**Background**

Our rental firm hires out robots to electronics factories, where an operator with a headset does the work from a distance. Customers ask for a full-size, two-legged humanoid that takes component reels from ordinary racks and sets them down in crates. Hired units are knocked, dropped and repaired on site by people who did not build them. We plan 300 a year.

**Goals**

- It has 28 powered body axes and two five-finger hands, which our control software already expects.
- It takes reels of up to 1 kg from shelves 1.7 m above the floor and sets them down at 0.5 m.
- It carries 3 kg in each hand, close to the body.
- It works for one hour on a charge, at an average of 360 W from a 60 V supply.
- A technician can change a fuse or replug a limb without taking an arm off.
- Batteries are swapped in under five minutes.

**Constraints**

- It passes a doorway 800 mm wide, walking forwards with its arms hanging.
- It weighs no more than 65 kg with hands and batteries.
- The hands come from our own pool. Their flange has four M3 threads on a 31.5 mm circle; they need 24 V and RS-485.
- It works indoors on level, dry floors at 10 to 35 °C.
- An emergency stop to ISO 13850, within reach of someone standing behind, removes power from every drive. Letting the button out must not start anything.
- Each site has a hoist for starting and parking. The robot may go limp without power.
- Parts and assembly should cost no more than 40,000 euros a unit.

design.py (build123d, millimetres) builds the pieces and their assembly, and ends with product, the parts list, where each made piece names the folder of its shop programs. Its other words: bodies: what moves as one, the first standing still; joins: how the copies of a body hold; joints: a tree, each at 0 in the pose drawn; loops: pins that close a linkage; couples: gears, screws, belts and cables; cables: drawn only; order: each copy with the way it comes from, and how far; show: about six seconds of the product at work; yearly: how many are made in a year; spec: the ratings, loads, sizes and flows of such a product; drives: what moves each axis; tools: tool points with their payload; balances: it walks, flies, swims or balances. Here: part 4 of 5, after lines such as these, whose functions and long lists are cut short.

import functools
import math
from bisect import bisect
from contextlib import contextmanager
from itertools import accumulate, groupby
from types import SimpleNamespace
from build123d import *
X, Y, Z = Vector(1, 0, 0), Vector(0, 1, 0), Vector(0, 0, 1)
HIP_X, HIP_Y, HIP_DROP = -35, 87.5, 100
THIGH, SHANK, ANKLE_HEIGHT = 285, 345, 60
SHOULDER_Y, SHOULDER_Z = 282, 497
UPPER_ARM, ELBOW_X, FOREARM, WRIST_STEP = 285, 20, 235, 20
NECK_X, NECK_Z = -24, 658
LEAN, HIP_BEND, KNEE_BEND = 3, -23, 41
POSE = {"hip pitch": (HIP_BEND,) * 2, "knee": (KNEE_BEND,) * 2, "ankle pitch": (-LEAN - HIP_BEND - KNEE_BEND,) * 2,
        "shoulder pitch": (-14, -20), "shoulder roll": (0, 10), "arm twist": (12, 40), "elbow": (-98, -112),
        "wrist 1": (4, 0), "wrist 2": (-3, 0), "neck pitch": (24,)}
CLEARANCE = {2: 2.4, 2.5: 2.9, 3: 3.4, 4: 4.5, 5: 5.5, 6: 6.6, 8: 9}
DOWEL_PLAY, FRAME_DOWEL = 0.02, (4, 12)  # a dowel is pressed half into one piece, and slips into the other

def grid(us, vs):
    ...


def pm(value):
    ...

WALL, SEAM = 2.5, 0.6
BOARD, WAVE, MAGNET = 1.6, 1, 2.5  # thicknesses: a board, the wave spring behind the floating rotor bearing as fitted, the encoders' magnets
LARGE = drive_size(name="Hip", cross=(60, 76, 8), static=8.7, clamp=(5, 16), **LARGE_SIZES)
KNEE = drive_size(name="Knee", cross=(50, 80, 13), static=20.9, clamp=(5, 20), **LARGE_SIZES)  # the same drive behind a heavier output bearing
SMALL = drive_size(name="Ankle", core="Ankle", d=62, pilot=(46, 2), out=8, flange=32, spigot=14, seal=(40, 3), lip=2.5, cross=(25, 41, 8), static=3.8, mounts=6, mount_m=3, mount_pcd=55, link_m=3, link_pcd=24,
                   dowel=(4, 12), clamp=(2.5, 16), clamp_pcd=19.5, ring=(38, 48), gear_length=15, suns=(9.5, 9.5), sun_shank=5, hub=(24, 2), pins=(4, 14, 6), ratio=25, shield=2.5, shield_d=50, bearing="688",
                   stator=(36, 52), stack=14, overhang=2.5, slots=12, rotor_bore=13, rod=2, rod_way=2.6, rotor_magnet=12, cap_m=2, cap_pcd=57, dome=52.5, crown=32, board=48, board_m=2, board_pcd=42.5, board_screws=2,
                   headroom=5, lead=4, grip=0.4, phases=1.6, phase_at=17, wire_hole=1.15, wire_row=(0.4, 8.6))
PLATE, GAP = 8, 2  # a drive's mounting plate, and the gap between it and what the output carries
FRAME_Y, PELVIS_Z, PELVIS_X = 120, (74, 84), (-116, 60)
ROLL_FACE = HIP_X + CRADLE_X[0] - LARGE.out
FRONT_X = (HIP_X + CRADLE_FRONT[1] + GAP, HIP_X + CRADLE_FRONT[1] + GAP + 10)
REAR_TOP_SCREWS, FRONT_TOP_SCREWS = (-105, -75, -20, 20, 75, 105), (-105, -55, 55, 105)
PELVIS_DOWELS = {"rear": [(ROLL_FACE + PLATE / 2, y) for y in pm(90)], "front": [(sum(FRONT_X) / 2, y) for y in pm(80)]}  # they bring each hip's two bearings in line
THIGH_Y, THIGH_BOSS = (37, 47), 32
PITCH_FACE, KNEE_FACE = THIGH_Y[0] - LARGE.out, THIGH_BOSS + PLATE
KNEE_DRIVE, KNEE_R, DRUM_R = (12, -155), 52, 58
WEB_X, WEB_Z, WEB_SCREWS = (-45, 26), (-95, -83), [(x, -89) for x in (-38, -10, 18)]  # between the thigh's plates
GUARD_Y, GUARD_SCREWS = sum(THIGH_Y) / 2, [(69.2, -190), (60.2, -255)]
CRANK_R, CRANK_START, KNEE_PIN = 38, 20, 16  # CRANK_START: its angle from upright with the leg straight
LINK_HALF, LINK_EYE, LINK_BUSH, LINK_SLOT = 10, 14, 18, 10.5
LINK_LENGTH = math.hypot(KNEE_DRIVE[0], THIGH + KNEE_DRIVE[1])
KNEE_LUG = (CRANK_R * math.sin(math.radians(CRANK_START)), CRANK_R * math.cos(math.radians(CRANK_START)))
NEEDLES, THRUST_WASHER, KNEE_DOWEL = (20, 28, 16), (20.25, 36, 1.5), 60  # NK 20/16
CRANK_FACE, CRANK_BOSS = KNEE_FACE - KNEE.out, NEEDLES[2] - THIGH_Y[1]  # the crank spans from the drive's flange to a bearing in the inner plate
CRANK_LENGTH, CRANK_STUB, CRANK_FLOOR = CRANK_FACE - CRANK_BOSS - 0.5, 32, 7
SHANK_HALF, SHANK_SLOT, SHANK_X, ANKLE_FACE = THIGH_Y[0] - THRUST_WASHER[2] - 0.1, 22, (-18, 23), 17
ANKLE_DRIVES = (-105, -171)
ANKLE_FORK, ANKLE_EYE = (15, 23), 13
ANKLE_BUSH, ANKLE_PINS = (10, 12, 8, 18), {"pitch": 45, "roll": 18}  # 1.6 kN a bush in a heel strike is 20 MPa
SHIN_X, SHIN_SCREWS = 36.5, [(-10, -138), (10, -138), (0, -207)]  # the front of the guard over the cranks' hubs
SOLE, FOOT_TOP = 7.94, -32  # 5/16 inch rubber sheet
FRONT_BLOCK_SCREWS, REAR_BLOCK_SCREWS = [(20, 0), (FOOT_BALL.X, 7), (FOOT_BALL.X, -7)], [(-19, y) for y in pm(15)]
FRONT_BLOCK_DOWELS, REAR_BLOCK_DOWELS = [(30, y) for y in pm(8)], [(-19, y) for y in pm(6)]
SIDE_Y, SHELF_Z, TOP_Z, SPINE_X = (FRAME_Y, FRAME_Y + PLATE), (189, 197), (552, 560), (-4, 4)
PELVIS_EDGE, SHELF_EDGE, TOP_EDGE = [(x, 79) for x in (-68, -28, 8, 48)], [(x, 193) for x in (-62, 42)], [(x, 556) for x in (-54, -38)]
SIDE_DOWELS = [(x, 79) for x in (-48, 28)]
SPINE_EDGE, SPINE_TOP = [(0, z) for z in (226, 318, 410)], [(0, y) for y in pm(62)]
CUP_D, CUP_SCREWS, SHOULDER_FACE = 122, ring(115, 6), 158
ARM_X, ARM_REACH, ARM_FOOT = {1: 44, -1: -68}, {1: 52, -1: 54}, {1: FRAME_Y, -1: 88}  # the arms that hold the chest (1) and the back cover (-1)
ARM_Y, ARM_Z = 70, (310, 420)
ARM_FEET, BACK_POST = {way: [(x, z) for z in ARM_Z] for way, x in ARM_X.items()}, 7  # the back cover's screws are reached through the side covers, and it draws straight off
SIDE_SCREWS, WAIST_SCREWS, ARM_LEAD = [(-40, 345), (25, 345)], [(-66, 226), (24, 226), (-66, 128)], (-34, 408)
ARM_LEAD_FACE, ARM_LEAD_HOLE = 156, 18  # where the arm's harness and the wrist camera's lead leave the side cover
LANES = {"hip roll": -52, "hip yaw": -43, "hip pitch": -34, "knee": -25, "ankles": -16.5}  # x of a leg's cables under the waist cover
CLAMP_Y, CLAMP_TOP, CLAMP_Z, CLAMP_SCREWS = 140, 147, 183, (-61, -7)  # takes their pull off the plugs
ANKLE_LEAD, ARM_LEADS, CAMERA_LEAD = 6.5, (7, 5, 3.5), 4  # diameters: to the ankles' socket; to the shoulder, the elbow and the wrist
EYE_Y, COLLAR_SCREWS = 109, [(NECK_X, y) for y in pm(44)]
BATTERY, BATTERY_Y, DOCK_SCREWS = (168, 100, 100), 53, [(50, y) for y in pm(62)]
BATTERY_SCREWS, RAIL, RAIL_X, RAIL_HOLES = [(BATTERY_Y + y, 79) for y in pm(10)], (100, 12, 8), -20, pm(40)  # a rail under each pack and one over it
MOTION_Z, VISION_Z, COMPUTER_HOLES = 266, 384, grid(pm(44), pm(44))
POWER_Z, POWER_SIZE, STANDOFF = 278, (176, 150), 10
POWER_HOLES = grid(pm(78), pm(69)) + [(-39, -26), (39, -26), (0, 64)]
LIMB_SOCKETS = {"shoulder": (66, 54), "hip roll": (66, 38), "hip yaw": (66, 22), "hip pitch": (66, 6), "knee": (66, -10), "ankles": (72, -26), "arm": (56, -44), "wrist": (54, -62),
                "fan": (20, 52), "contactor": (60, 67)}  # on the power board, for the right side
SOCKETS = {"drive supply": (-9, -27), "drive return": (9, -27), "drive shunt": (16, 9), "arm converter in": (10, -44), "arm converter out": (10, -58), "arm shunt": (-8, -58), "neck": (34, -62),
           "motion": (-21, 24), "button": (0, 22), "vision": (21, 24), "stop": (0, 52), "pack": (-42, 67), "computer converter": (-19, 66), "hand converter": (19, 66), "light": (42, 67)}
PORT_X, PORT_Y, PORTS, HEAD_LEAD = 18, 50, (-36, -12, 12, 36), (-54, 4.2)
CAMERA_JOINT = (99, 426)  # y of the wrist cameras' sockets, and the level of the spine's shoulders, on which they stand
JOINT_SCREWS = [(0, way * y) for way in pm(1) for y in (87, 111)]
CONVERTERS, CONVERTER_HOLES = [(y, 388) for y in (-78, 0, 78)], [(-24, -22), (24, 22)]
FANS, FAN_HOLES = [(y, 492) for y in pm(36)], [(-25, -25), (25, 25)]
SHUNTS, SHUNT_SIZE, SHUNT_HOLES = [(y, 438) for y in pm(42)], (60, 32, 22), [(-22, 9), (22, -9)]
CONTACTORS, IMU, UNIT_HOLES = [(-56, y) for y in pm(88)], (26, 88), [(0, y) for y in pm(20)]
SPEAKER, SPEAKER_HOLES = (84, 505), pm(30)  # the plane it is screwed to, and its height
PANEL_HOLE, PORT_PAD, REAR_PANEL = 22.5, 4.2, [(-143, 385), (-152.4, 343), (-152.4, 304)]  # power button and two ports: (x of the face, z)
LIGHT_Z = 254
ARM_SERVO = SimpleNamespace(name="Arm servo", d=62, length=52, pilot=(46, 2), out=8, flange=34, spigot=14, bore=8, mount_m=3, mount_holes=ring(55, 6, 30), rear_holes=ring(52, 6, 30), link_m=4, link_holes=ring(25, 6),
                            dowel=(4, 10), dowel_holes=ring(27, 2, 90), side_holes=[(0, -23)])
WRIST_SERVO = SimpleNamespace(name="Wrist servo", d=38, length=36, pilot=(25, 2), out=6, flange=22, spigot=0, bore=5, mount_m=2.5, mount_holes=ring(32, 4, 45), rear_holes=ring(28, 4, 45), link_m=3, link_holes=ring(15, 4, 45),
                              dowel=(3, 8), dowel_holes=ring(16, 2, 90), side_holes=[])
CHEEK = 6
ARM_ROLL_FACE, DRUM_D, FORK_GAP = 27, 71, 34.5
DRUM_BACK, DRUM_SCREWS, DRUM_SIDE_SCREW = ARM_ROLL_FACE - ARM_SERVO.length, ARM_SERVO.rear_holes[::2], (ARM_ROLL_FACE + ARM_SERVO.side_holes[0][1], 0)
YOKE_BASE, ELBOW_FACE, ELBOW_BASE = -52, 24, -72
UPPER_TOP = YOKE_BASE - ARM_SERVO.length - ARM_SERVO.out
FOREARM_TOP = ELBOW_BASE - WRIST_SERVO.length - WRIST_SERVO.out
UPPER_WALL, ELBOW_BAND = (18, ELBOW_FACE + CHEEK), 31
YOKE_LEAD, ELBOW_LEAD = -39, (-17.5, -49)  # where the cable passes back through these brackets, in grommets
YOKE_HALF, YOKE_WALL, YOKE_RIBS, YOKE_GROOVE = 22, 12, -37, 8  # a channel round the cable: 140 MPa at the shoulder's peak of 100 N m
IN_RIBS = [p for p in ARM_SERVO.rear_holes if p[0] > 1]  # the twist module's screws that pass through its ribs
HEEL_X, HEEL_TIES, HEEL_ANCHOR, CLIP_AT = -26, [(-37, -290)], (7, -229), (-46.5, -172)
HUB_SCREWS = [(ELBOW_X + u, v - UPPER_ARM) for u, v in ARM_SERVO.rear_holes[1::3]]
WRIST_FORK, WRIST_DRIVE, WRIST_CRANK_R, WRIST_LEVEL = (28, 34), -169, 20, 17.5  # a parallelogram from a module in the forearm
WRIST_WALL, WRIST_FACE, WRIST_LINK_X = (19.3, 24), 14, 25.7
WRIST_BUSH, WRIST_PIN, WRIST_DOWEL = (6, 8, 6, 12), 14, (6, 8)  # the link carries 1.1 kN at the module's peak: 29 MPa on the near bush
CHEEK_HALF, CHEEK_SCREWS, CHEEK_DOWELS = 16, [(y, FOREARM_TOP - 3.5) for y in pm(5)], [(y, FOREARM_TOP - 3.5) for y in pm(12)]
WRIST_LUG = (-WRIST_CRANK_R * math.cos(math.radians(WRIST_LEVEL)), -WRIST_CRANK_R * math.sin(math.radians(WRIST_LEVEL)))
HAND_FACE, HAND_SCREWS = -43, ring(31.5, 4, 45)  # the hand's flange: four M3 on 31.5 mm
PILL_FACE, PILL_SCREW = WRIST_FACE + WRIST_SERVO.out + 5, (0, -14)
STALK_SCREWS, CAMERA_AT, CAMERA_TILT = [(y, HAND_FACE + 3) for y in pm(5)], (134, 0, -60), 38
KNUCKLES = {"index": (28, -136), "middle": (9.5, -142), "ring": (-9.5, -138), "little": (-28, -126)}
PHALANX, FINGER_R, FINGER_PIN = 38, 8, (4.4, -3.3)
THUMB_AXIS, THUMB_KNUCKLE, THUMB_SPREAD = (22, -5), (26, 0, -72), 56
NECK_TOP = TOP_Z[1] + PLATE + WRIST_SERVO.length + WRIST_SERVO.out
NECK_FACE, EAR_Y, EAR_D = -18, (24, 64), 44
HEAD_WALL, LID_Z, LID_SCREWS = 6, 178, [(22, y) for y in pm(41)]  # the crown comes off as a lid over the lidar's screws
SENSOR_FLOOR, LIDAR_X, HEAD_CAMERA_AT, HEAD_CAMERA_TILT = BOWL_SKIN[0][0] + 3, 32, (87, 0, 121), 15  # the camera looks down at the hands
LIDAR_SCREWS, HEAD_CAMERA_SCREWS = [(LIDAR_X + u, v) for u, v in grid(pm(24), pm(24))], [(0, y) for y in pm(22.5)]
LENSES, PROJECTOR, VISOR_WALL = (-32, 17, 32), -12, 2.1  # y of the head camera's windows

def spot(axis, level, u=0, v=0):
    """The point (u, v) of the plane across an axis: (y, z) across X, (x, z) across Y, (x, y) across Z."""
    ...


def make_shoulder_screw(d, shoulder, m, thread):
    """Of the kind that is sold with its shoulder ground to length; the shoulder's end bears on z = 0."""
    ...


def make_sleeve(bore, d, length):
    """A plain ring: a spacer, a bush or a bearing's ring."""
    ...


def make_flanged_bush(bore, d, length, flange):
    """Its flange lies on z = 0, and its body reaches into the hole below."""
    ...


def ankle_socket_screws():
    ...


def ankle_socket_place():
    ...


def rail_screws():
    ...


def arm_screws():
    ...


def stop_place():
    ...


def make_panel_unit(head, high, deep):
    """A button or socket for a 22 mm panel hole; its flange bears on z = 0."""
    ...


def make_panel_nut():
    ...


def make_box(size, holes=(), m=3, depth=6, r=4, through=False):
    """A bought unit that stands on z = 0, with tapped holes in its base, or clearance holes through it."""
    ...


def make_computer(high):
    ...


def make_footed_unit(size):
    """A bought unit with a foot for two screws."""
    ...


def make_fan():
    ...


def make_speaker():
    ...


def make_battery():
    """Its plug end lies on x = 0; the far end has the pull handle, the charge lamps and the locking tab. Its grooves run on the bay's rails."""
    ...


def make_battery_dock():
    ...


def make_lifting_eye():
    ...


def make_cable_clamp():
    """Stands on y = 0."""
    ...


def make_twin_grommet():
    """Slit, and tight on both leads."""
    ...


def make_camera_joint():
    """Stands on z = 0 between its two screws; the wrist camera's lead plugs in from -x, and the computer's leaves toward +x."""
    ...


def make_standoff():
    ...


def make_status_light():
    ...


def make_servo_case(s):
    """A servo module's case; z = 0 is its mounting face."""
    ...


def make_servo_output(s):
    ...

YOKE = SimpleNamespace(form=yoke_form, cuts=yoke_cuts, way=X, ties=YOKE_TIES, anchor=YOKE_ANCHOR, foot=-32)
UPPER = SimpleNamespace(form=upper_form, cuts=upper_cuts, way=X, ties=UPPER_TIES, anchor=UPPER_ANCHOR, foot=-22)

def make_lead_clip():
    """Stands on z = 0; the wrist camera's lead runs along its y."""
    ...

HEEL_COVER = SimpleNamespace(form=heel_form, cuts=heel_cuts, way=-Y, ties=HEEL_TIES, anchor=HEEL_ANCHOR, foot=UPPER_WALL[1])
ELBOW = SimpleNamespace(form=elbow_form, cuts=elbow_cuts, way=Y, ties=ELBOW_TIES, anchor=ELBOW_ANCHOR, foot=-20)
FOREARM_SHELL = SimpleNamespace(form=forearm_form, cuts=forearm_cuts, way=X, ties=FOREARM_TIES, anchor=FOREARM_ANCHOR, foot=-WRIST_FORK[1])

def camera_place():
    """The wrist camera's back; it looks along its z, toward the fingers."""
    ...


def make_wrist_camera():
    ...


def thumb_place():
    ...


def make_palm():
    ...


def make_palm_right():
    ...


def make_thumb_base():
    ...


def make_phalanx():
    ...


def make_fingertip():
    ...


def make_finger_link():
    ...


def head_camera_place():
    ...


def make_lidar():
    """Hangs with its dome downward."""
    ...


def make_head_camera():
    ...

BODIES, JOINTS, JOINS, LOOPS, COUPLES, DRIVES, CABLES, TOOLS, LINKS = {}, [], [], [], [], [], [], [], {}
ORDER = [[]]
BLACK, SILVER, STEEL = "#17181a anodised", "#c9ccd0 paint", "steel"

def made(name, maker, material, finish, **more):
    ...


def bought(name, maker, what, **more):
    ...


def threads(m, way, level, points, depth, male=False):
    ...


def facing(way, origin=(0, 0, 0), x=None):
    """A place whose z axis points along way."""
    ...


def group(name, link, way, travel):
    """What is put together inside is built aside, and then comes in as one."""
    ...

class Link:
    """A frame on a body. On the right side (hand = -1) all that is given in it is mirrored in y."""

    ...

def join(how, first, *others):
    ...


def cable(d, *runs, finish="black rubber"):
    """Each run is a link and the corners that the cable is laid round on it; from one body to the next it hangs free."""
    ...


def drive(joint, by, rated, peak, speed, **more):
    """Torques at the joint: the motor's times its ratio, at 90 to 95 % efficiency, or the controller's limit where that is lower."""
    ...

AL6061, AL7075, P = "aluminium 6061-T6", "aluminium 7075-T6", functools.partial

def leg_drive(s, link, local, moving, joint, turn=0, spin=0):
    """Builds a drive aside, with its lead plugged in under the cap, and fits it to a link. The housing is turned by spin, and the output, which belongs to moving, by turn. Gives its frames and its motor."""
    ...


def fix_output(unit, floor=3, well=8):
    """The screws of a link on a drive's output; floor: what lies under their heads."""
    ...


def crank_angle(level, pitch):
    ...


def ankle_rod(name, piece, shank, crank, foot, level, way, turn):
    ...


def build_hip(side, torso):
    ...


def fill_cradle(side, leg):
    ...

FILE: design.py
def build_leg(side, leg):
    thigh, hand, bend = leg.thigh, " right" * (side == "right"), POSE["knee"][0]
    shank = thigh.axis(side, "knee", "shank", (0, 0, -THIGH), Y)
    cross = shank.axis(side, "ankle pitch", "ankle cross", (0, 0, -SHANK), Y)
    foot = cross.axis(side, "ankle roll", "foot", (0, 0, 0), X)
    crank = thigh.hinge(f"{side} knee crank", f"{side} knee crank", (KNEE_DRIVE[0], 0, KNEE_DRIVE[1]), Y, CRANK_START + bend)
    link = crank.hinge(f"{side} knee link", f"{side} knee link", (0, 0, CRANK_R), Y, math.degrees(math.asin(KNEE_DRIVE[0] / LINK_LENGTH)) - CRANK_START - bend)
    LOOPS.append({"between": [link.body, shank.body], "at": link.point((0, 0, -LINK_LENGTH)), "axis": link.way(Y)})

    thigh.put("Thigh outer" + hand)
    face = facing(-Y, (KNEE_DRIVE[0], KNEE_FACE, KNEE_DRIVE[1]))
    leg.knee = leg_drive(KNEE, thigh, face, crank, f"{side} knee crank", turn=-CRANK_START - bend, spin=90)
    lever_block = crank.put("Knee crank" + hand, facing(-Y, (0, CRANK_FACE, 0)), -Y, 20)
    fix_output(leg.knee, CRANK_FLOOR, CRANK_LENGTH)
    join("press", lever_block, crank.pin((NEEDLES[0], CRANK_STUB), facing(-Y, (0, CRANK_FACE - CRANK_LENGTH + CRANK_STUB / 2, 0)), -Y))
    drive(f"{side} knee", leg.knee.motor, 58, 180, 600)
    thigh.put("Thigh web", way=-Y, travel=20)
    thigh.screws(5, 12, -Y, THIGH_Y[1] - 5.2, WEB_SCREWS)
    thigh.put("Ankle socket", ankle_socket_place(), Y, 20)
    thigh.screws(3, 10, -Y, THIGH_Y[1] + 4, ankle_socket_screws(), well=14)
    thigh.put("Knee shaft", facing(Y, (0, 0, -THIGH)), -Y, 20)
    thigh.screws(6, 16, -Y, THIGH_Y[1] - 2, [(0, -THIGH)], button=True)
    thigh.put("Knee washer", facing(-Y, (0, THIGH_Y[0], -THIGH)), -Y, 90)

    with group(f"{side} lower leg", shank, -Y, 90):
        frame = shank.put("Shank")
        join("press", frame, *[shank.put("Knee bearing", facing(-way, way * SHANK_HALF), way, 20) for way in (Y, -Y)])
        join("press", frame, *[shank.put("Ankle bush", facing(-way, way * ANKLE_FORK[0] - Z * SHANK), -way, 10) for way in (Y, -Y)])
        with group(f"{side} foot with cross", foot, -Z, 60):
            middle = cross.put("Ankle cross")
            for way, name, pins in ((X, "Front block", FRONT_BLOCK_DOWELS), (-X, "Rear block", REAR_BLOCK_DOWELS)):
                join("press", middle, cross.pin((ANKLE_BUSH[0], ANKLE_PINS["roll"]), facing(way, way * (ANKLE_BUSH[0] / 2 + 0.1)), way))
                with group(f"{side} {name.lower()} with bush", foot, way, 20):
                    block = foot.put(name)
                    join("press", block, foot.put("Ankle bush", facing(-way, way * ANKLE_FORK[0]), -way, 12))
                    foot.dowels(block, FRAME_DOWEL, Z, FOOT_TOP, pins)
            plate = foot.put("Foot", way=-Z, travel=20)
            foot.screws(4, 12, Z, FOOT_TOP - 5, FRONT_BLOCK_SCREWS + REAR_BLOCK_SCREWS)
            join("glue", plate, foot.put("Sole", Pos(0, 0, -ANKLE_HEIGHT), -Z, 10))
        join("press", middle, cross.pin((ANKLE_BUSH[0], ANKLE_PINS["pitch"]), facing(Y, Y * -ANKLE_PINS["pitch"] / 2), Y))
        leg.ankles, rods = [], []
        for level, way, which, piece in ((ANKLE_DRIVES[0], -1, "inner", "Long rod"), (ANKLE_DRIVES[1], 1, "outer", "Short rod")):
            name, turn = f"{side} {which} ankle crank", crank_angle(level, POSE["ankle pitch"][0])
            lever = shank.hinge(name, name, (0, 0, level), X, way * turn)
            unit = leg_drive(SMALL, shank, facing(X, (ANKLE_FACE, 0, level), Z), lever, name, turn=way * turn, spin=0 if way < 0 else -60)
            lever.at(facing(X, (ANKLE_FACE + SMALL.out, 0, 0), -Z * way)).put("Ankle crank", Rot(0, 0, 180 * (side == "right")), Z, 20)
            fix_output(unit)
            leg.ankles.append(unit)
            rods.append((f"{side} {which} rod", piece, shank, lever, foot, level, way, turn))
        for rod in rods:
            ankle_rod(*rod)
        shank.put("Shin guard", way=X, travel=30)
        shank.screws(3, 8, -X, SHANK_X[1] + 3, SHIN_SCREWS, well=12)
    drive(f"{side} ankle pitch", leg.ankles[0].motor, 35, 90, 570, **{"with": f"{side} ankle roll"})
    drive(f"{side} ankle roll", leg.ankles[1].motor, 17, 44, 570, **{"with": f"{side} ankle pitch"})

    with group(f"{side} knee link with bushes", thigh, X, 60):
        bar = link.put("Knee link")
        join("press", bar, *[link.put("Link bush", facing(Y, (0, -LINK_HALF, z)), Y, 30) for z in (0, -LINK_LENGTH)])
    for on, cheeks, (x, z) in ((crank, lever_block, (0, CRANK_R)), (shank, frame, KNEE_LUG)):
        join("press", cheeks, on.pin((KNEE_PIN, KNEE_DOWEL), facing(-Y, (x, KNEE_DOWEL / 2 - 0.25, z)), -Y, 80))
    thigh.put("Knee washer", facing(Y, (0, -THIGH_Y[0], -THIGH)), -Y, 15)
    with group(f"{side} inner plate with bearing", thigh, -Y, 20):
        join("press", thigh.put("Thigh inner" + hand), thigh.put("Knee bearing", facing(Y, (KNEE_DRIVE[0], -THIGH_Y[1], KNEE_DRIVE[1])), -Y, 20))
    thigh.screws(5, 12, Y, 5.2 - THIGH_Y[1], WEB_SCREWS)
    thigh.screws(6, 16, Y, 2 - THIGH_Y[1], [(0, -THIGH)], button=True)
    thigh.put("Thigh guard", way=X, travel=30)
    for x, z in GUARD_SCREWS:
        thigh.screws(3, 10, -X, x, [(y, z) for y in pm(GUARD_Y)], button=True)
    leg.shank, leg.foot = shank, foot


STANCE = ANKLE_HEIGHT - (Rot(0, LEAN, 0) * Pos(HIP_X, 0, -HIP_DROP) * Rot(0, HIP_BEND, 0) * Pos(0, 0, -THIGH) * Rot(0, KNEE_BEND, 0) * Pos(0, 0, -SHANK)).position.Z
TORSO = Link("torso", Pos(0, 0, STANCE) * Rot(0, 0, 180) * Rot(0, LEAN, 0))
SIDES = {"left": TORSO, "right": Link("torso", TORSO.frame, -1)}
TORSO.dowels(TORSO.put("Pelvis rear"), FRAME_DOWEL, -Z, PELVIS_Z[0], PELVIS_DOWELS["rear"])
LEGS = {side: build_hip(side, torso) for side, torso in SIDES.items()}
# Pressed onto the hip pins by the inner rings, while the empty cradles have room for an anvil behind each pin
with group("pelvis front with bearings", TORSO, X, 40):
    front = TORSO.put("Pelvis front")
    for side, torso in SIDES.items():
        rings = torso.bearing("6902", facing(-X, (FRONT_X[1], HIP_Y, 0)), LEGS[side].hip.body, X)
        join("press", front, rings[0])
        join("press", LEGS[side].pin, rings[1])
for side, leg in LEGS.items():
    fill_cradle(side, leg)
deck = TORSO.put("Pelvis plate", way=Z, travel=20)
TORSO.screws(4, 12, -Z, PELVIS_Z[1] - 6, [(ROLL_FACE + PLATE / 2, y) for y in REAR_TOP_SCREWS])
TORSO.dowels(front, FRAME_DOWEL, -Z, PELVIS_Z[0], PELVIS_DOWELS["front"])
TORSO.screws(4, 12, -Z, PELVIS_Z[1] - 6, [(sum(FRONT_X) / 2, y) for y in FRONT_TOP_SCREWS])
for torso in SIDES.values():
    torso.dowels(deck, FRAME_DOWEL, -Y, FRAME_Y, SIDE_DOWELS)

GLOSS = "#0c0d0f paint"
for names, material, finish in (
        (("Pelvis plate", "Shoulder bracket"), AL7075, BLACK),
        (("Side plate", "Shelf", "Spine", "Top plate", "Shoulder cup", "Neck bracket", "Cover arm", "Back arm", "Battery rail"), AL6061, BLACK),
        (("Yoke bracket", "Upper bracket", "Elbow bracket", "Forearm bracket", "Forearm cheek", "Wrist crank", "Wrist frame", "Hand bracket"), AL7075, BLACK),
        (("Wrist link",), "phosphor bronze", "bronze"), (("Power board",), "FR4", "green plastic"),
        (("Chest cover", "Back cover", "Yoke front", "Yoke rear", "Upper front", "Upper rear", "Elbow left", "Elbow right", "Forearm front", "Forearm rear", "Wrist cover"), "PC-ABS", SILVER),
        (("Side cover", "Side cover right", "Waist cover", "Waist cover right", "Elbow cover left", "Elbow cover right"), "PC-ABS", "#212225 plastic"),
        (("Stop guard", "Camera stalk", "Ear cap"), "PA12", "#212225 paint"), (("Shoulder drum",), "PC-ABS", "#0c0d0f plastic"),
        (("Head frame", "Head lid", "Collar"), "resin", GLOSS), (("Head trim", "Head trim right"), "resin", SILVER), (("Visor",), "PC", "clear")):
    for name in names:
        made(name, globals()["make_" + name.lower().replace(" ", "_")], material, finish)

for s, what, grams in ((ARM_SERVO, "hollow-shaft servo module 62 x 52, 48 V 200 W, 50:1 planetary, 30 N m rated, 60 N m peak, two encoders, CAN driver", (400, 100)),
                       (WRIST_SERVO, "hollow-shaft servo module 38 x 36, 48 V 50 W, 50:1 planetary, 5.5 N m rated, 12 N m peak, two encoders, CAN driver", (140, 35))):
    bought(s.name + " case", P(make_servo_case, s), what, material="aluminium", finish=BLACK, grams=grams[0],
           threads=threads(s.mount_m, -Z, 0, s.mount_holes, 7) + threads(3, Z, -s.length, s.rear_holes, 7) + threads(4, -X, s.d / 2, s.side_holes, 6))
    bought(s.name + " output", P(make_servo_output, s), what, material="steel", finish=STEEL, grams=grams[1], threads=threads(s.link_m, -Z, s.out, s.link_holes, 9))
HAND = "five-finger hand, 24 V 30 W, six geared motors with lead screws, RS-485"
for name, maker, finish, grams in (("Palm", make_palm, "#565c59 plastic", 400), ("Palm right", make_palm_right, "#565c59 plastic", 400), ("Thumb base", make_thumb_base, "#2a2b2f plastic", 20),
                                   ("Phalanx", make_phalanx, "#3b3e48 plastic", 13), ("Fingertip", make_fingertip, "#4c5058 plastic", 9), ("Finger link", make_finger_link, STEEL, 2)):
    bought(name, maker, HAND, material="aluminium", finish=finish, grams=grams, **({"threads": threads(3, -Z, HAND_FACE, HAND_SCREWS, 7)} if "Palm" in name else {}))
PANEL_THREAD = [{"male": True, "d": 22, "pitch": 1, "from": [0, 0, 0], "to": [0, 0, -14]}]
for name, maker, what, material, finish, grams, tapped in (
        ("Battery", make_battery, "lithium-ion battery pack 60 V 3.75 Ah, 60 A peak, with switch, protection board and thermistor", "ABS", "#1b1c1e plastic", 1800, []),
        ("Battery dock", make_battery_dock, "blind-mate battery connector for two packs, 80 V 120 A, with an 80 A and a 10 A fuse", "PA6", "black plastic", 90, []),
        ("Motion computer", P(make_computer, 40), "x86 mini computer 24 V 45 W, with six CAN FD channels, RS-485 and 24 V inputs and outputs", "aluminium", "#44474c paint", 560, threads(3, Z, 0, COMPUTER_HOLES, 8)),
        ("Vision computer", P(make_computer, 58), "embedded GPU computer 24 V 50 W, with 5G modem", "aluminium", "#44474c paint", 780, threads(3, Z, 0, COMPUTER_HOLES, 8)),
        ("Arm converter", P(make_box, (58, 54, 13), CONVERTER_HOLES, through=True), "DC-DC converter 60 V to 48 V, 1000 W", "aluminium", "aluminium", 110, []),
        ("Hand converter", P(make_box, (58, 54, 13), CONVERTER_HOLES, through=True), "DC-DC converter 60 V to 24 V, 150 W", "aluminium", "aluminium", 90, []),
        ("Computer converter", P(make_box, (58, 54, 13), CONVERTER_HOLES, through=True), "DC-DC converter 60 V to 24 V, 200 W, with remote on/off", "aluminium", "aluminium", 90, []),
        ("Drive shunt", P(make_box, SHUNT_SIZE, SHUNT_HOLES, through=True), "shunt regulator with brake resistor, holds 70 V, 30 A peak, 500 J a stop", "aluminium", "aluminium", 90, []),
        ("Arm shunt", P(make_box, SHUNT_SIZE, SHUNT_HOLES, through=True), "shunt regulator with brake resistor, holds 52 V, 15 A peak, 500 J a stop", "aluminium", "aluminium", 90, []),
        ("Contactor", P(make_footed_unit, (36, 30, 40)), "DC contactor 80 V 100 A, 24 V coil, with mirror contact and precharge", "PA6", "black plastic", 130, []),
        ("Inertial unit", P(make_footed_unit, (28, 28, 14)), "inertial measurement unit 5 V, USB", "aluminium", "#c0501e paint", 30, []),
        ("Fan", make_fan, "fan 60 x 15, 24 V 2 W", "PBT-GF30", "black plastic", 35, []),
        ("Speaker", make_speaker, "speaker 5 V 3 W with microphone array, USB", "ABS", "black plastic", 60, []),
        ("Stop button", P(make_panel_unit, 30, 18, 38), "emergency stop button 22 mm, two break contacts, 24 V 3 A", "PA6", "#c0281e plastic", 35, PANEL_THREAD),
        ("Power button", P(make_panel_unit, 17, 3, 28), "lit latching push button 22 mm, 24 V 3 A", "stainless steel 304", STEEL, 25, PANEL_THREAD),
        ("Data port", P(make_panel_unit, 22, 7, 26), "panel socket 22 mm with cap, USB and Ethernet", "PA6", "black plastic", 18, PANEL_THREAD),
        ("Panel nut", make_panel_nut, "panel nut M22 x 1", "brass", "nickel", 4, [{"male": False, "d": 22, "pitch": 1, "from": [0, 0, 0], "to": [0, 0, 3]}]),
        ("Status light", make_status_light, "LED light bar 24 V 1 W", "PC", "#35d6a0 plastic", 4, []),
        ("Lead clip", make_lead_clip, "self-adhesive cable clip 24 x 16, for 4 mm", "PA6", "black plastic", 3, []),
        ("Camera joint", make_camera_joint, "USB socket with two-screw flange, on a short lead", "PA6", "black plastic", 6, []),
        ("Cable clamp", make_cable_clamp, "split cable clamp 63 x 19 x 10, for five cables", "PA6", "black plastic", 10, []),
        ("Twin grommet", make_twin_grommet, "split rubber grommet with strain relief for an 18 mm hole, for cables of 7 and 4 mm", "rubber NBR", "black rubber", 1, []),
        ("Back post", P(make_sleeve, CLEARANCE[3], BACK_POST, SIDE_Y[1] - ARM_FOOT[-1]), "spacer sleeve 3.4x7x40", "aluminium", "aluminium", 3, []),
        ("Lens baffle", P(make_sleeve, 9, 14, 14), "self-adhesive foam ring 9x14x14, which keeps the projector's light from the lenses", "foam", "black rubber", 0.1, []),
        ("Wrist bush", P(make_flanged_bush, *WRIST_BUSH), "flanged wrapped bearing bush 6x8x7, PTFE on bronze", "phosphor bronze", "bronze", 1.5, []),
        ("Lifting eye", make_lifting_eye, "long-shank eye bolt M8, 140 kg", "stainless steel 304", STEEL, 40, threads(8, -Z, 0, [(0, 0)], 8, True)),
        ("Standoff", make_standoff, "hexagon standoff M3 x 10, male-female", "brass", "brass", 2, threads(3, -Z, 0, [(0, 0)], 6, True) + threads(3, -Z, STANDOFF, [(0, 0)], 7)),
        ("Wrist camera", make_wrist_camera, "short-range depth camera 42 x 42 x 23, USB 5 V 2 W", "aluminium", "#2a2b2f paint", 60, threads(3, Z, 0, [(u, 0) for u in pm(10)], 5)),
        ("Head camera", make_head_camera, "depth camera 90 x 25 x 25, USB 5 V 3 W", "aluminium", "#2a2b2f paint", 75, threads(3, Z, 0, [(0, y) for y in pm(22.5)], 6)),
        ("Lidar", make_lidar, "360 degree lidar 65 x 65 x 60, 9 to 27 V 7 W, Ethernet", "aluminium", "#1a2350 plastic", 265, threads(3, Z, 0, grid(pm(24), pm(24)), 6)),
        ("Neck pin", P(make_shoulder_screw, 6, 7.5, 4, 5.5), "shoulder screw 6 x 7.5, M4 x 5.5", "steel", STEEL, 4, threads(4, -Z, 0, [(0, 0)], 5.5, True))):
    bought(name, maker, what, material=material, finish=finish, grams=grams, **({"threads": tapped} if tapped else {}))
bought("Neck spacer", P(make_sleeve, 6.1, 8, 2.5), "spacer ring 6x8x2.5", material="steel", finish=STEEL, grams=0.4)


def servo(s, link, local, moving, turn=0, rear=False, floor=2.8, ribs=0):
    """Fits a module to a link, by its mounting face or its back. Its output belongs to moving. ribs: their height, where two screws pass through them."""
    case, out = link.at(local), link.at(local * Rot(0, 0, turn), moving.body)
    case.step(motor := [case.copy(s.name + " case"), out.copy(s.name + " output")], Z if rear else -Z, 14)
    if rear:
        case.screws(3, 2 * math.ceil(floor / 2) + 4 + 2 * (floor > 3), Z, -s.length - floor, [p for p in s.rear_holes if p not in IN_RIBS or not ribs])
        if ribs:
            case.screws(3, ribs + 5, Z, -s.length - ribs, IN_RIBS)
    else:
        case.screws(s.mount_m, 8, -Z, floor, s.mount_holes)
    return SimpleNamespace(case=case, out=out, motor=motor, size=s)


def dowelled(unit, bracket):
    """Presses the dowels into the copy that a module turns, before it is fitted. They slip into the output, so no press loads the module's bearing."""
    s = unit.size
    unit.out.dowels(bracket, s.dowel, Z, s.out, s.dowel_holes)
    return bracket


def close_shell(link, halves, shell):
    way, floor = shell.way, 3 * sum(shell.way)
    first = link.put(halves[0], way=-way, travel=70)
    link.screws(3, 8, way, shell.foot - floor, [shell.anchor])
    link.put(halves[1], way=way, travel=70)
    link.tapping(way, -floor, shell.ties)
    return first


def finger(name, root, mount, limit):
    """A finger whose tip a link curls as the knuckle bends; its parts are returned, to go in with the hand."""
    base = root.at(mount)
    base = base.at(Rot(0, 0, 180 * (root.hand < 0)))
    phalanx = base.hinge(name, name, (0, 0, 0), -X, 0, (0, limit))
    tip = phalanx.hinge(name + " tip", name + " tip", (0, 0, -PHALANX), -X)
    link = base.hinge(name + " link", name + " link", (0, *FINGER_PIN), -X)
    LOOPS.append({"between": [link.body, tip.body], "at": tip.point((0, -FINGER_PIN[0], FINGER_PIN[1])), "axis": tip.way(X)})
    return [phalanx.copy("Phalanx"), tip.copy("Fingertip"), link.copy("Finger link", Pos(0, -FINGER_PIN[0], -FINGER_PIN[1]))]


def build_hand(side, hand, unit):
    half_turn = Rot(0, 0, 180 * (side == "right"))
    dowelled(unit, hand.plain().put("Hand bracket", half_turn))
    parts = [palm := hand.copy("Palm" + " right" * (side == "right"))]
    for name, (x, z) in KNUCKLES.items():
        parts += finger(f"{side} {name} finger", hand, Pos(x, 0, z), 75)
        drive(f"{side} {name} finger", [palm, parts[-3]], 0.6, 1.2, 120)
    thumb = hand.hinge(f"{side} thumb swing", f"{side} thumb base", (*THUMB_AXIS, 0), -Z, 0, (0, 90))
    parts.append(base := thumb.copy("Thumb base"))
    parts += finger(f"{side} thumb", thumb, thumb_place(), 50)
    drive(f"{side} thumb swing", [palm, base], 0.6, 1.2, 120)
    drive(f"{side} thumb", [base, parts[-3]], 0.6, 1.2, 120)
    hand.step(parts, -Z, 20)
    hand.screws(3, 12, -Z, HAND_FACE + CHEEK, HAND_SCREWS)
    hand.put("Camera stalk", way=X, travel=20)
    hand.screws(3, 8, -X, 21, STALK_SCREWS, well=60)
    camera = hand.at(camera_place())
    camera.put("Wrist camera", way=Y * hand.hand, travel=50)
    camera.screws(3, 8, Z, -4, [(u, 0) for u in pm(10)])
    TOOLS.append({"on": palm, "at": hand.point((0, -30, -115)), "payload_kg": 3})


def build_arm(side, torso, pitch_drive, shoulder):
    index = side == "right"
    angle = lambda joint: POSE.get(joint, (0, 0))[index] * torso.hand
    yoke = shoulder.axis(side, "shoulder roll", "yoke", (0, 0, 0), X)
    upper = yoke.axis(side, "arm twist", "upper arm", (0, 0, 0), Z)
    elbow = upper.axis(side, "elbow", "elbow link", (ELBOW_X, 0, -UPPER_ARM), Y)
    forearm = elbow.axis(side, "forearm twist", "forearm", (-ELBOW_X, 0, 0), Z)
    wrist = forearm.axis(side, "wrist 1", "wrist link", (0, 0, -FOREARM), X)
    hand = wrist.axis(side, "wrist 2", "hand", (0, 0, -WRIST_STEP), Y)
    yoke, upper, elbow = yoke.plain(), upper.plain(), elbow.plain()
    half_turn = Rot(0, 0, 180 * index)
    fore, wrist_frame, blade = forearm.plain().at(half_turn), wrist.plain().at(half_turn), shoulder.plain().at(Rot(180 * index, 0, 0))
    bend = POSE["wrist 1"][index]
    crank = fore.hinge(f"{side} wrist crank", f"{side} wrist crank", (0, 0, WRIST_DRIVE), X, bend + WRIST_LEVEL)
    rod = crank.hinge(f"{side} wrist rod", f"{side} wrist rod", (WRIST_LINK_X, -WRIST_CRANK_R, 0), X, -bend - WRIST_LEVEL)
    LOOPS.append({"between": [rod.body, wrist.body], "at": rod.point((0, 0, -FOREARM - WRIST_DRIVE)), "axis": rod.way(X)})
    arm = SimpleNamespace(shoulder=shoulder, blade=blade, yoke=yoke, upper=upper, elbow=elbow, fore=fore, wrist=wrist_frame, hand=hand, pitch=pitch_drive)

    blade.put("Shoulder bracket", way=Y, travel=20)
    fix_output(pitch_drive, PLATE)
    arm.roll = servo(ARM_SERVO, blade, facing(X, (ARM_ROLL_FACE, 0, 0)), yoke, turn=angle("shoulder roll"))
    blade.put("Shoulder drum", way=-X)
    blade.screws(3, 8, X, DRUM_BACK - 3, DRUM_SCREWS)
    blade.screws(4, 8, -Y, DRUM_D / 2 - 0.25, [DRUM_SIDE_SCREW], button=True)
    with group(f"{side} arm", yoke, X, 12):
        frame, cheek = dowelled(arm.roll, yoke.put("Yoke bracket")), ARM_ROLL_FACE + ARM_SERVO.out + CHEEK
        yoke.grommet(frame, X, (cheek, 0, 0), ARM_SERVO.spigot, 11.5, 3.5)
        yoke.grommet(frame, X, (cheek, 0, YOKE_LEAD), 10, 8, CHEEK)
        yoke.grommet(frame, Z, (0, 0, YOKE_BASE + CHEEK), ARM_SERVO.spigot, 11.5, 3.5)
        arm.twist = servo(ARM_SERVO, yoke, facing(-Z, (0, 0, YOKE_BASE - ARM_SERVO.length)), upper, turn=-angle("arm twist"), rear=True, floor=CHEEK, ribs=YOKE_RIBS - YOKE_BASE)
        with group(f"{side} upper bracket with dowels", upper, -Z, 20):
            frame = dowelled(arm.twist, upper.put("Upper bracket"))
        upper.grommet(frame, -Z, (0, 0, UPPER_TOP - CHEEK), ARM_SERVO.spigot, 11.5, 3.5)
        fix_output(arm.twist, CHEEK)
        arm.bend = servo(ARM_SERVO, upper, facing(Y, (ELBOW_X, ELBOW_FACE, -UPPER_ARM)), elbow, turn=POSE["elbow"][index])
        rear = close_shell(upper, ("Upper rear", "Upper front"), UPPER)
        join("glue", rear, upper.put("Lead clip", facing(-X, (CLIP_AT[0], 0, CLIP_AT[1])), -X, 20))
        close_shell(upper, ("Elbow cover left", "Elbow cover right"), HEEL_COVER)
        upper.screws(3, 8, Y, -ELBOW_BAND, HUB_SCREWS)
        with group(f"{side} forearm", elbow, Y, 12):
            frame = dowelled(arm.bend, elbow.put("Elbow bracket"))
            for hole in ((0, 0), ELBOW_LEAD):
                elbow.grommet(frame, Y, spot(Y, ELBOW_FACE + ARM_SERVO.out + CHEEK, *hole), ARM_SERVO.spigot, 11.5, 3.5)
            elbow.grommet(frame, Z, (-ELBOW_X, 0, ELBOW_BASE + CHEEK), 10, 8, CHEEK)
            arm.spin = servo(WRIST_SERVO, elbow, facing(-Z, (-ELBOW_X, 0, ELBOW_BASE - WRIST_SERVO.length)), forearm, turn=-angle("forearm twist"), rear=True, floor=CHEEK)
            with group(f"{side} forearm bracket with dowels and bush", fore, -Z, 20):
                bracket = dowelled(arm.spin, fore.put("Forearm bracket"))
                join("press", bracket, fore.put("Wrist bush", facing(X, (-WRIST_FORK[0], 0, -FOREARM)), X, 10))
                fore.dowels(bracket, WRIST_SERVO.dowel, -X, WRIST_FORK[0], CHEEK_DOWELS)
            fore.grommet(bracket, -Z, (0, 0, FOREARM_TOP - 7), 6, 4.5, CHEEK)
            fix_output(arm.spin, 7)
            arm.flex = servo(WRIST_SERVO, fore, facing(X, (WRIST_SERVO.length - WRIST_FORK[0], 0, WRIST_DRIVE)), crank, turn=bend + WRIST_LEVEL + 90, rear=True)
            with group(f"{side} wrist crank with pins", crank, X, 20):
                lever = dowelled(arm.flex, crank.put("Wrist crank", facing(X, (WRIST_SERVO.length + WRIST_SERVO.out - WRIST_FORK[0], 0, 0), Z) * Rot(0, 0, 180)))
                join("press", lever, crank.pin(WRIST_DOWEL, facing(X, (WRIST_WALL[0], -WRIST_CRANK_R, 0)), X))
            fix_output(arm.flex)
            with group(f"{side} wrist", wrist_frame, X, 70):
                frame = wrist_frame.put("Wrist frame")
                join("press", frame, wrist_frame.pin(WRIST_DOWEL, facing(X, (WRIST_WALL[0], *WRIST_LUG)), X))
                join("press", frame, *[wrist_frame.pin((WRIST_BUSH[0], WRIST_PIN), facing(way, way * WRIST_WALL[0]), way) for way in (X, -X)])
                arm.tilt = servo(WRIST_SERVO, wrist_frame, facing(Y, (0, WRIST_FACE, -WRIST_STEP)), hand, turn=angle("wrist 2"), floor=2.3)
            rod.put("Wrist link", way=X, travel=20)
            with group(f"{side} forearm cheek with bush", fore, X, 20):
                join("press", fore.put("Forearm cheek"), fore.put("Wrist bush", facing(-X, (WRIST_FORK[0], 0, -FOREARM)), -X, 10))
            fore.screws(3, 8, -X, WRIST_FORK[0] + 2.8, CHEEK_SCREWS)
            close_shell(fore, ("Forearm rear", "Forearm front"), FOREARM_SHELL)
        fix_output(arm.bend)
        close_shell(elbow, ("Elbow right", "Elbow left"), ELBOW)
    fix_output(arm.roll, CHEEK)
    close_shell(yoke, ("Yoke rear", "Yoke front"), YOKE)
    with group(f"{side} hand with camera", hand, Y, 12):
        build_hand(side, hand, arm.tilt)
    fix_output(arm.tilt)
    outside = hand.plain().at(half_turn)
    outside.put("Wrist cover", way=Y, travel=20)
    outside.screws(3, 6, -Y, PILL_FACE + 2, [PILL_SCREW])
    for joint, unit, rated, peak, speed in (("shoulder pitch", pitch_drive, 58, 100, 600), ("shoulder roll", arm.roll, 30, 60, 460), ("arm twist", arm.twist, 30, 40, 460), ("elbow", arm.bend, 30, 60, 460),
                                            ("forearm twist", arm.spin, 5.5, 12, 600), ("wrist 1", arm.flex, 5.5, 12, 600), ("wrist 2", arm.tilt, 5.5, 12, 600)):
        drive(f"{side} {joint}", unit.motor, rated, peak, speed)
    return arm


def battery_rails(way, level):
    for y in pm(BATTERY_Y):
        TORSO.put("Battery rail", facing(way, (RAIL_X, y, level)), way, 20)
    TORSO.screws(3, 10, -way, level + (RAIL[2] - 4) * way.Z, rail_screws())


def stand_on_shelf(piece, at):
    TORSO.put(piece, Pos(*at, SHELF_Z[1]), -X if at[0] < 0 else Z, 20)
    TORSO.screws(3, 8, -Z, SHELF_Z[1] + 3, [(at[0] + u, at[1] + v) for u, v in UNIT_HOLES])


def build_torso():
    t, shoulders = TORSO, {}
    battery_rails(Z, PELVIS_Z[1])
    t.put("Battery dock", Pos(0, 0, PELVIS_Z[1]), Z, 20)
    t.screws(4, 12, -Z, PELVIS_Z[1] + 4, DOCK_SCREWS)
    for side, torso in SIDES.items():
        shoulder = torso.axis(side, "shoulder pitch", "shoulder", (0, SHOULDER_Y, SHOULDER_Z), Y)
        face = facing(Y, (0, SHOULDER_FACE, SHOULDER_Z))
        with group(f"{side} side frame", torso, Y, 100):
            plate = torso.put("Side plate", Pos(0, sum(SIDE_Y) / 2, 0))
            join("press", plate, *[torso.put("Back post", facing(-Y, spot(Y, SIDE_Y[1], *p)), -Y, 20) for p in ARM_FEET[-1]])
            torso.put("Shoulder cup", face, Y, 20)
            torso.screws(4, 16, Y, SIDE_Y[0], [(u, SHOULDER_Z + v) for u, v in CUP_SCREWS])
            shoulders[side] = leg_drive(LARGE, torso, face, shoulder, f"{side} shoulder pitch", turn=POSE["shoulder pitch"][side == "right"], spin=180), shoulder
        torso.screws(5, 16, -Y, SIDE_Y[1], PELVIS_EDGE)
        if side == "left":
            with group("shelf with inertial unit", t, -Y, 40):
                t.put("Shelf")
                battery_rails(-Z, SHELF_Z[0])
                stand_on_shelf("Inertial unit", IMU)
            with group("spine with electronics", t, -Y, 260):
                build_spine()
            for at in CONTACTORS:
                stand_on_shelf("Contactor", at)
        torso.screws(4, 16, -Y, SIDE_Y[1], SHELF_EDGE + SPINE_EDGE + TOP_EDGE)
    return shoulders

def build_spine():
    t, rear = TORSO, lambda y, z, off=0: facing(-X, (SPINE_X[0] - off, y, z), -Y)
    t.put("Spine")
    for name, z in (("Motion computer", MOTION_Z), ("Vision computer", VISION_Z)):
        t.put(name, facing(X, (SPINE_X[1], 0, z)), X, 20)
        t.screws(3, 10, X, 0, [(u, z + v) for u, v in COMPUTER_HOLES])
    t.fasten("Standoff", X, SPINE_X[0], holes := [(u, POWER_Z + v) for u, v in POWER_HOLES], 20)
    t.put("Power board", rear(0, POWER_Z, STANDOFF), -X, 20)
    t.screws(3, 6, X, SPINE_X[0] - STANDOFF - BOARD, holes)
    for name, (y, z) in zip(("Hand converter", "Arm converter", "Computer converter"), CONVERTERS):
        t.put(name, rear(y, z), -X, 20)
        t.screws(3, 20, X, SPINE_X[0] - 13, [(y - u, z + v) for u, v in CONVERTER_HOLES])
    for name, (y, z) in zip(("Drive shunt", "Arm shunt"), SHUNTS):
        t.put(name, rear(y, z), -X, 20)
        t.screws(3, 30, X, SPINE_X[0] - SHUNT_SIZE[2], [(y - u, z + v) for u, v in SHUNT_HOLES])
    for y, z in FANS:
        t.put("Fan", rear(y, z), -X, 20)
        t.screws(3, 20, X, SPINE_X[0] - 15, [(y + u, z + v) for u, v in FAN_HOLES])
    for y in pm(CAMERA_JOINT[0]):
        t.put("Camera joint", Pos(0, y, CAMERA_JOINT[1]), Z, 20)
    t.screws(3, 10, -Z, CAMERA_JOINT[1] + 4, JOINT_SCREWS)
    with group("top plate with neck module", t, Z, 20):
        t.grommet(t.put("Top plate"), -Z, (NECK_X, 0, TOP_Z[0]), 10, 8, CHEEK)
        NECK.yaw = servo(WRIST_SERVO, t, Pos(NECK_X, 0, NECK_TOP - WRIST_SERVO.out), NECK.link, rear=True, floor=4)
    t.screws(4, 12, -Z, TOP_Z[1] - 4.2, SPINE_TOP)


def cover_arms(way):
    for y, z in arm_screws():
        TORSO.put("Cover arm" if way > 0 else "Back arm", facing(Z * (way * y / ARM_Y), (ARM_X[way], math.copysign(ARM_FOOT[way], y), z), X * way), -X * way, 20)
    TORSO.tapping(X * way, ARM_X[way] + way * (ARM_REACH[way] - 3), arm_screws())


def close_torso():
    t = TORSO
    with group("chest cover with speaker", t, X, 120):
        t.put("Chest cover")
        cover_arms(1)
        t.put("Speaker", facing(X, (SPEAKER[0], 0, SPEAKER[1])), -X, 30)
        t.tapping(X, SPEAKER[0] - 3, [(y, SPEAKER[1] - 22) for y in SPEAKER_HOLES])
    for side, torso in SIDES.items():
        hand = " right" * (side == "right")
        torso.screws(3, 16, -Y, SIDE_Y[1], ARM_FEET[1])
        torso.put("Cable clamp", facing(Z * torso.hand, (0, SIDE_Y[1], CLAMP_Z)), Y, 30)
        torso.screws(3, 20, -Y, CLAMP_TOP - 5, [(x, CLAMP_Z) for x in CLAMP_SCREWS])
        covers = []
        for name, holes in (("Side cover", SIDE_SCREWS), ("Waist cover", WAIST_SCREWS)):
            covers.append(torso.put(name + hand, way=Y, travel=180))
            torso.screws(3, 10, -Y, SIDE_Y[1] + 3, holes)
        join("press", covers[0], torso.put("Twin grommet", facing(Y, spot(Y, ARM_LEAD_FACE, *ARM_LEAD), -X), Y, 10))
    t.put("Collar", way=Z)
    t.screws(3, 10, -Z, TOP_Z[1] + 3, COLLAR_SCREWS)
    t.fasten("Lifting eye", -Z, TOP_Z[1], [(NECK_X, y) for y in pm(EYE_Y)], 50)


def close_back():
    """Last of the covers, once the limbs and the head are plugged in and tested."""
    t = TORSO
    with group("back cover with controls", t, -X, 120):
        cover = t.put("Back cover")
        cover_arms(-1)
        stop = t.at(stop_place())
        stop.put("Stop guard", way=Z, travel=20)
        stop.put("Stop button", Pos(0, 0, 2), Z)
        stop.put("Panel nut", Pos(0, 0, -WALL - 3), -Z, 45)
        for name, (x, z), thick in zip(("Power button", "Data port", "Data port"), REAR_PANEL, (WALL, PORT_PAD, PORT_PAD)):
            t.put(name, facing(-X, (x, 0, z)), -X, 50)
            t.put("Panel nut", facing(X, (x + thick, 0, z)), X, 40)
        join("glue", cover, t.put("Status light", Pos(0, 0, LIGHT_Z), -X, 20))
    for torso in SIDES.values():
        torso.screws(3, 50, -Y, SIDE_Y[1], ARM_FEET[-1], well=20)


def build_head():
    neck = NECK.link
    NECK.head = head = neck.axis("", "neck pitch", "head", (0, 0, 0), Y)
    with group("neck bracket with dowels", neck, Z, 20):
        bracket = dowelled(NECK.yaw, neck.put("Neck bracket"))
    neck.grommet(bracket, Z, (0, 0, NECK_TOP - NECK_Z + CHEEK), 6, 4.5, CHEEK)
    fix_output(NECK.yaw, CHEEK)
    NECK.pitch = servo(WRIST_SERVO, neck, facing(Y, (0, NECK_FACE + WRIST_SERVO.length, 0)), head, turn=POSE["neck pitch"][0], rear=True)
    with group("head", head, Z, 60):
        frame = head.put("Head frame")
        camera = head.at(head_camera_place())
        eye = camera.put("Head camera")
        ORDER[-1][-1]["path"] = [[45 * v for v in camera.way(-X)], [100 * v for v in head.way(Z)]]
        camera.screws(3, 8, Z, -3, HEAD_CAMERA_SCREWS)
        join("glue", eye, camera.put("Lens baffle", facing(X, (12.5, PROJECTOR, 12.5)), X, 30))
        head.put("Lidar", Pos(LIDAR_X, 0, SENSOR_FLOOR), Z, 110)
        head.screws(3, 8, Z, SENSOR_FLOOR - 3, LIDAR_SCREWS)
        join("glue", frame, head.put("Visor", way=X, travel=20), head.put("Head trim", way=Y), head.put("Head trim right", way=-Y))
        head.put("Head lid", way=Z, travel=20)
        head.tapping(Z, LID_Z - 3, LID_SCREWS, well=90)
    NECK.pitch.out.dowels(frame, WRIST_SERVO.dowel, -Z, WRIST_SERVO.out, WRIST_SERVO.dowel_holes, "glue")
    fix_output(NECK.pitch, 4)
    neck.put("Neck spacer", facing(-Y, (0, NECK_FACE - CHEEK, 0)), -Y)
    join("glue", frame, head.bearing("686", facing(-Y, (0, -EAR_Y[0] - 2.5, 0)), neck.body, -Y)[0])
    neck.put("Neck pin", facing(-Y, (0, NECK_FACE - CHEEK, 0)), -Y)
    join("snap", frame, *[head.put("Ear cap", facing(way, way * EAR_Y[1]), way, 20) for way in (Y, -Y)])
    drive("neck yaw", NECK.yaw.motor, 5.5, 12, 290)
    drive("neck pitch", NECK.pitch.motor, 5.5, 12, 290)


for side, leg in LEGS.items():
    with group(f"{side} leg", leg.thigh, Y, 130):
        build_leg(side, leg)
    fix_output(leg.pitch)
NECK = SimpleNamespace(link=TORSO.axis("", "neck yaw", "neck", (NECK_X, 0, NECK_Z), Z))
SHOULDERS = build_torso()
close_torso()
build_head()
ARMS = {side: build_arm(side, torso, *SHOULDERS[side]) for side, torso in SIDES.items()}
close_back()
for torso in SIDES.values():
    torso.plain().put("Battery", Pos(40, BATTERY_Y * torso.hand, PELVIS_Z[1]), -X, 190)
    torso.screws(4, 12, X, PELVIS_X[0] - 4, BATTERY_SCREWS)



def socket(name, out=0):
    """A socket on the power board, or a point so far behind it; those of the limbs are given for the left side."""
    u, v = SOCKETS.get(name) or (-LIMB_SOCKETS[name][0], LIMB_SOCKETS[name][1])
    return Vector(SPINE_X[0] - STANDOFF - BOARD - out, -u, POWER_Z + v)


def plug(name, out):
    return socket(name), socket(name, out)


def port(z, number, way, out):
    """A corner so far beside a computer, and the port there."""
    return [(PORT_X, way * y, z + PORTS[number]) for y in (out, PORT_Y)]


def enter(unit, out):
    """The run by which a lead reaches a leg drive's board through the notch of its cap, from a corner so far outside."""
    s = unit.size
    return unit.case, (s.d / 2 + out, 0, s.lead_at), (s.board / 2 - 6, 0, s.lead_at)


def wire_leg(leg, torso):
    """Each drive has a lead of its own. Every free span is longer than the widest gap that the joints' ranges open under it."""
    def down(name, z, *onward):
        return torso, *plug(name, 40), (LANES[name], CLAMP_Y, 252), (LANES[name], CLAMP_Y, z), *onward

    d, block = LARGE.lead, lambda u, v=0: (ankle_socket_place() * Pos(u, v, 8.7)).position
    cable(d, down("hip roll", 70), (torso, (-120, 168, 76)), enter(leg.roll, 40))
    cable(d, down("hip yaw", 92, (-30, 154, 84)), (leg.hip, (-36, 74, -30), (-57, 57, -30)), enter(leg.yaw, 27))
    cable(d, down("hip pitch", 92, (-32, 168, 80)), (leg.fork, (-60, 28, -46)), enter(leg.pitch, 27))
    cable(d, down("knee", 92, (-34, 160, 84)), (leg.thigh, (12, 140, -66)), enter(leg.knee, 30))
    cable(ANKLE_LEAD, down("ankles", 92, (-2, 156, 86)), (leg.thigh, (8, 90, -74), block(-44), block(-16)))
    for unit, u, loop in zip(leg.ankles, (-6.2, 6.2), ([(-36, -24, -48)], [(-28, 8, -36), (-46, 46, -70)])):
        cable(SMALL.lead, (leg.thigh, block(14, u), block(40, u), (-90, 48, -126)), (leg.shank, *loop), enter(unit, 18))


def wire_arm(arm, torso):
    """The harness runs through the hollow shafts; the camera's lead hangs outside, in loops as long as the ranges ask."""
    r, (trunk, upper, lower), (x, z) = WRIST_SERVO.d / 2, ARM_LEADS, ARM_LEAD
    joint = lambda x: (x, CAMERA_JOINT[0], CAMERA_JOINT[1] + 6)
    cable(LARGE.lead, (torso, *plug("shoulder", 84), (-104, 60, 410)), enter(arm.pitch, 46))
    cable(trunk, (torso, *plug("arm", 60), (-80, 50, z), (x + 3, 80, z), (x + 3, 182, z), (4, 194, 314), (28, 198, 322)),
          (arm.blade, (DRUM_BACK + 4, -42, 0), (DRUM_BACK + 4, -ARM_SERVO.d / 2, 0)))
    cable(4, (torso, *plug("wrist", 60), (-76.5, 55, socket("arm").Z + 30)))  # joins the harness under its sleeve
    cable(upper, (arm.blade, (DRUM_BACK, 0, 0), (20, 0, 0)), (arm.yoke, (30, 0, 0), (54, 0, 0), (54, 0, YOKE_LEAD), (-1.2, 0, YOKE_LEAD), (-1.2, 0, YOKE_BASE - 6)))
    cable(upper, (arm.yoke, (0, 0, YOKE_BASE - 6), (0, 0, -80)), (arm.upper, (0, 0, -110), (0, 0, -170), (2, -12, -220), (2, -12, 25 - UPPER_ARM)))
    cable(lower, (arm.upper, (ELBOW_X, -24, -UPPER_ARM), (ELBOW_X, 0, -UPPER_ARM)), (arm.elbow, (0, 20, 0), (0, 43.5, 0), (-18, 41.5, -52), (-ELBOW_X, 0, -53), (-ELBOW_X, 0, ELBOW_BASE - 4)))
    cable(lower, (arm.elbow, (-ELBOW_X, 0, ELBOW_BASE - 4), (-ELBOW_X, 0, -90)), (arm.fore, (0, 0, -112), (0, 0, WRIST_DRIVE + r)))
    cable(lower, (arm.fore, (-24, 0, WRIST_DRIVE - r), (-24, 0, WRIST_DRIVE - r - 3)), (arm.wrist, (17, 0, r - WRIST_STEP + 2), (17, 0, r - WRIST_STEP)))
    cable(3, (arm.wrist, (0, -16, -WRIST_STEP), (0, -32, -WRIST_STEP), (0, -42, -26)), (arm.hand, (0, -40, -52), (0, -32, -62), (0, -19.5, -62)))
    cable(CAMERA_LEAD, (arm.hand.at(camera_place()), (21, 0, 11), (42, 0, 11)), (arm.hand, (62, -22, -30), (44, -26, -40)), (LINKS[arm.elbow.body], (2, -62, -30), (0, -64, -10)),
          (LINKS[arm.upper.body], (-56, -20, -236), (-51, 0, -200), (-51, 0, -156), (-52, 8, -150)), (arm.shoulder, (-78, -16, 22), (-76, -44, 10), (-36, -60, 8)),
          (torso, (-10, 184, 324), (-48, 188, 340), (x - 4.5, 172, z), (x - 4.5, 104, z), joint(-18), joint(-6)))
    cable(CAMERA_LEAD, (torso, joint(6), joint(24), *port(VISION_Z, 3, 1, 66)))
    cable(3, (torso, *plug("fan", 28), (-44, 20, 476), (SPINE_X[0] - 15, 10, 476)))
    cable(3, (torso, *plug("contactor", 52), (-62, 78, 280), (-62, 78, SHELF_Z[1] + 40)))


def wire_torso():
    t, head, stop = TORSO, NECK.head, lambda z: (stop_place() * Pos(0, 0, z)).position
    x, y = CONTACTORS[0]
    cable(9, (t, (48, -54, 108), (52, -96, 108), (68, -96, 224), (x + 18, -96, 224)), finish="orange plastic")
    cable(7, (t, (x - 10, y + 15, 224), (x - 10, -y - 15, 224)), finish="orange plastic")
    cable(7, (t, *plug("drive supply", 36), (x, -y - 15, 228)), finish="orange plastic")
    cable(7, (t, *plug("drive return", 30), (-44, -96, 244), (72, -96, 240), (60, -104, 96), (48, -54, 96)))
    cable(6, (t, *plug("pack", 22), (-38, 97, 330), (68, 99, 242), (52, 99, 108), (48, 54, 108)), finish="orange plastic")
    (hands, _), (arms, z), (logic, _) = CONVERTERS
    for name, d, y, out in (("hand converter", 5, hands, 20), ("computer converter", 5, logic, 20), ("arm converter in", 7, arms - 10, 46), ("arm converter out", 7, arms + 10, 54)):
        cable(d, (t, *plug(name, out), (socket(name, out).X, y, z + 10), (SPINE_X[0] - 13, y, z + 10)))
    for name, (y, z) in zip(("drive shunt", "arm shunt"), SHUNTS):
        cable(7, (t, *plug(name, 64), (socket(name, 64).X, y, z), (SPINE_X[0] - SHUNT_SIZE[2], y, z)))
    cable(6, (t, *plug("motion", 22), (-38, 96, 295), *port(MOTION_Z, 2, 1, 96)))
    cable(4, (t, *plug("vision", 18), (-33, -96, 330), (PORT_X, -96, 336), *port(VISION_Z, 1, -1, 96)))
    cable(4, (t, *reversed(port(MOTION_Z, 3, 1, 74)), *port(VISION_Z, 0, 1, 74)), finish="blue plastic")
    cable(4, (t, (22, IMU[1], SHELF_Z[1] + 14), *port(MOTION_Z, 0, 1, IMU[1])))
    cable(3, (t, (62, 16, SPEAKER[1]), (48, 16, SPEAKER[1]), (48, 16, VISION_Z + 55)))
    cable(4, (t, *plug("stop", 44), (-76, -20, 470), stop(-60), stop(-36)), finish="yellow plastic")
    (x, z), *sockets = REAR_PANEL
    cable(3, (t, *plug("button", 70), (-90, 0, z), (x + 28, 0, z)))
    cable(3, (t, *plug("light", 50), (-100, -20, LIGHT_Z), (-145, -20, LIGHT_Z)))
    for (x, z), level, end in zip(sockets, (320, MOTION_Z + PORTS[3]), (port(VISION_Z, 0, -1, 96), port(MOTION_Z, 3, -1, 96)[1:])):
        cable(4, (t, (x + 26, 0, z), (-112, 0, z), (-72, -42, level + 4), (-33, -96, level), (PORT_X, -96, level), *end), finish="blue plastic")
    rear = TOP_Z[1] + PLATE + 4
    cable(3.5, (t, *plug("neck", 36), (-47, 0, 490), (NECK_X, 0, 520), (NECK_X, 0, rear)))
    cable(3.5, (t, (NECK_X, 0, rear), (NECK_X, 0, rear + 15)), (NECK.link, (0, 0, NECK_TOP - NECK_Z), (0, 0, -WRIST_SERVO.d / 2)))
    x, y = HEAD_LEAD
    for v, end in ((y, [(-20, y, 135), (LIDAR_X - 32.5, y, 135)]), (-y, [(-20, -y, 162), (62, -y, 162), (head_camera_place() * Pos(-6, -y, 46)).position, (head_camera_place() * Pos(-6, -y, 25)).position])):
        cable(4, (t, (30, v, VISION_Z + 55), (30, v, 534), (x, v, 534), (x, v, 604)), (head, (-46, v, 16), (-20, v, 80), *end))
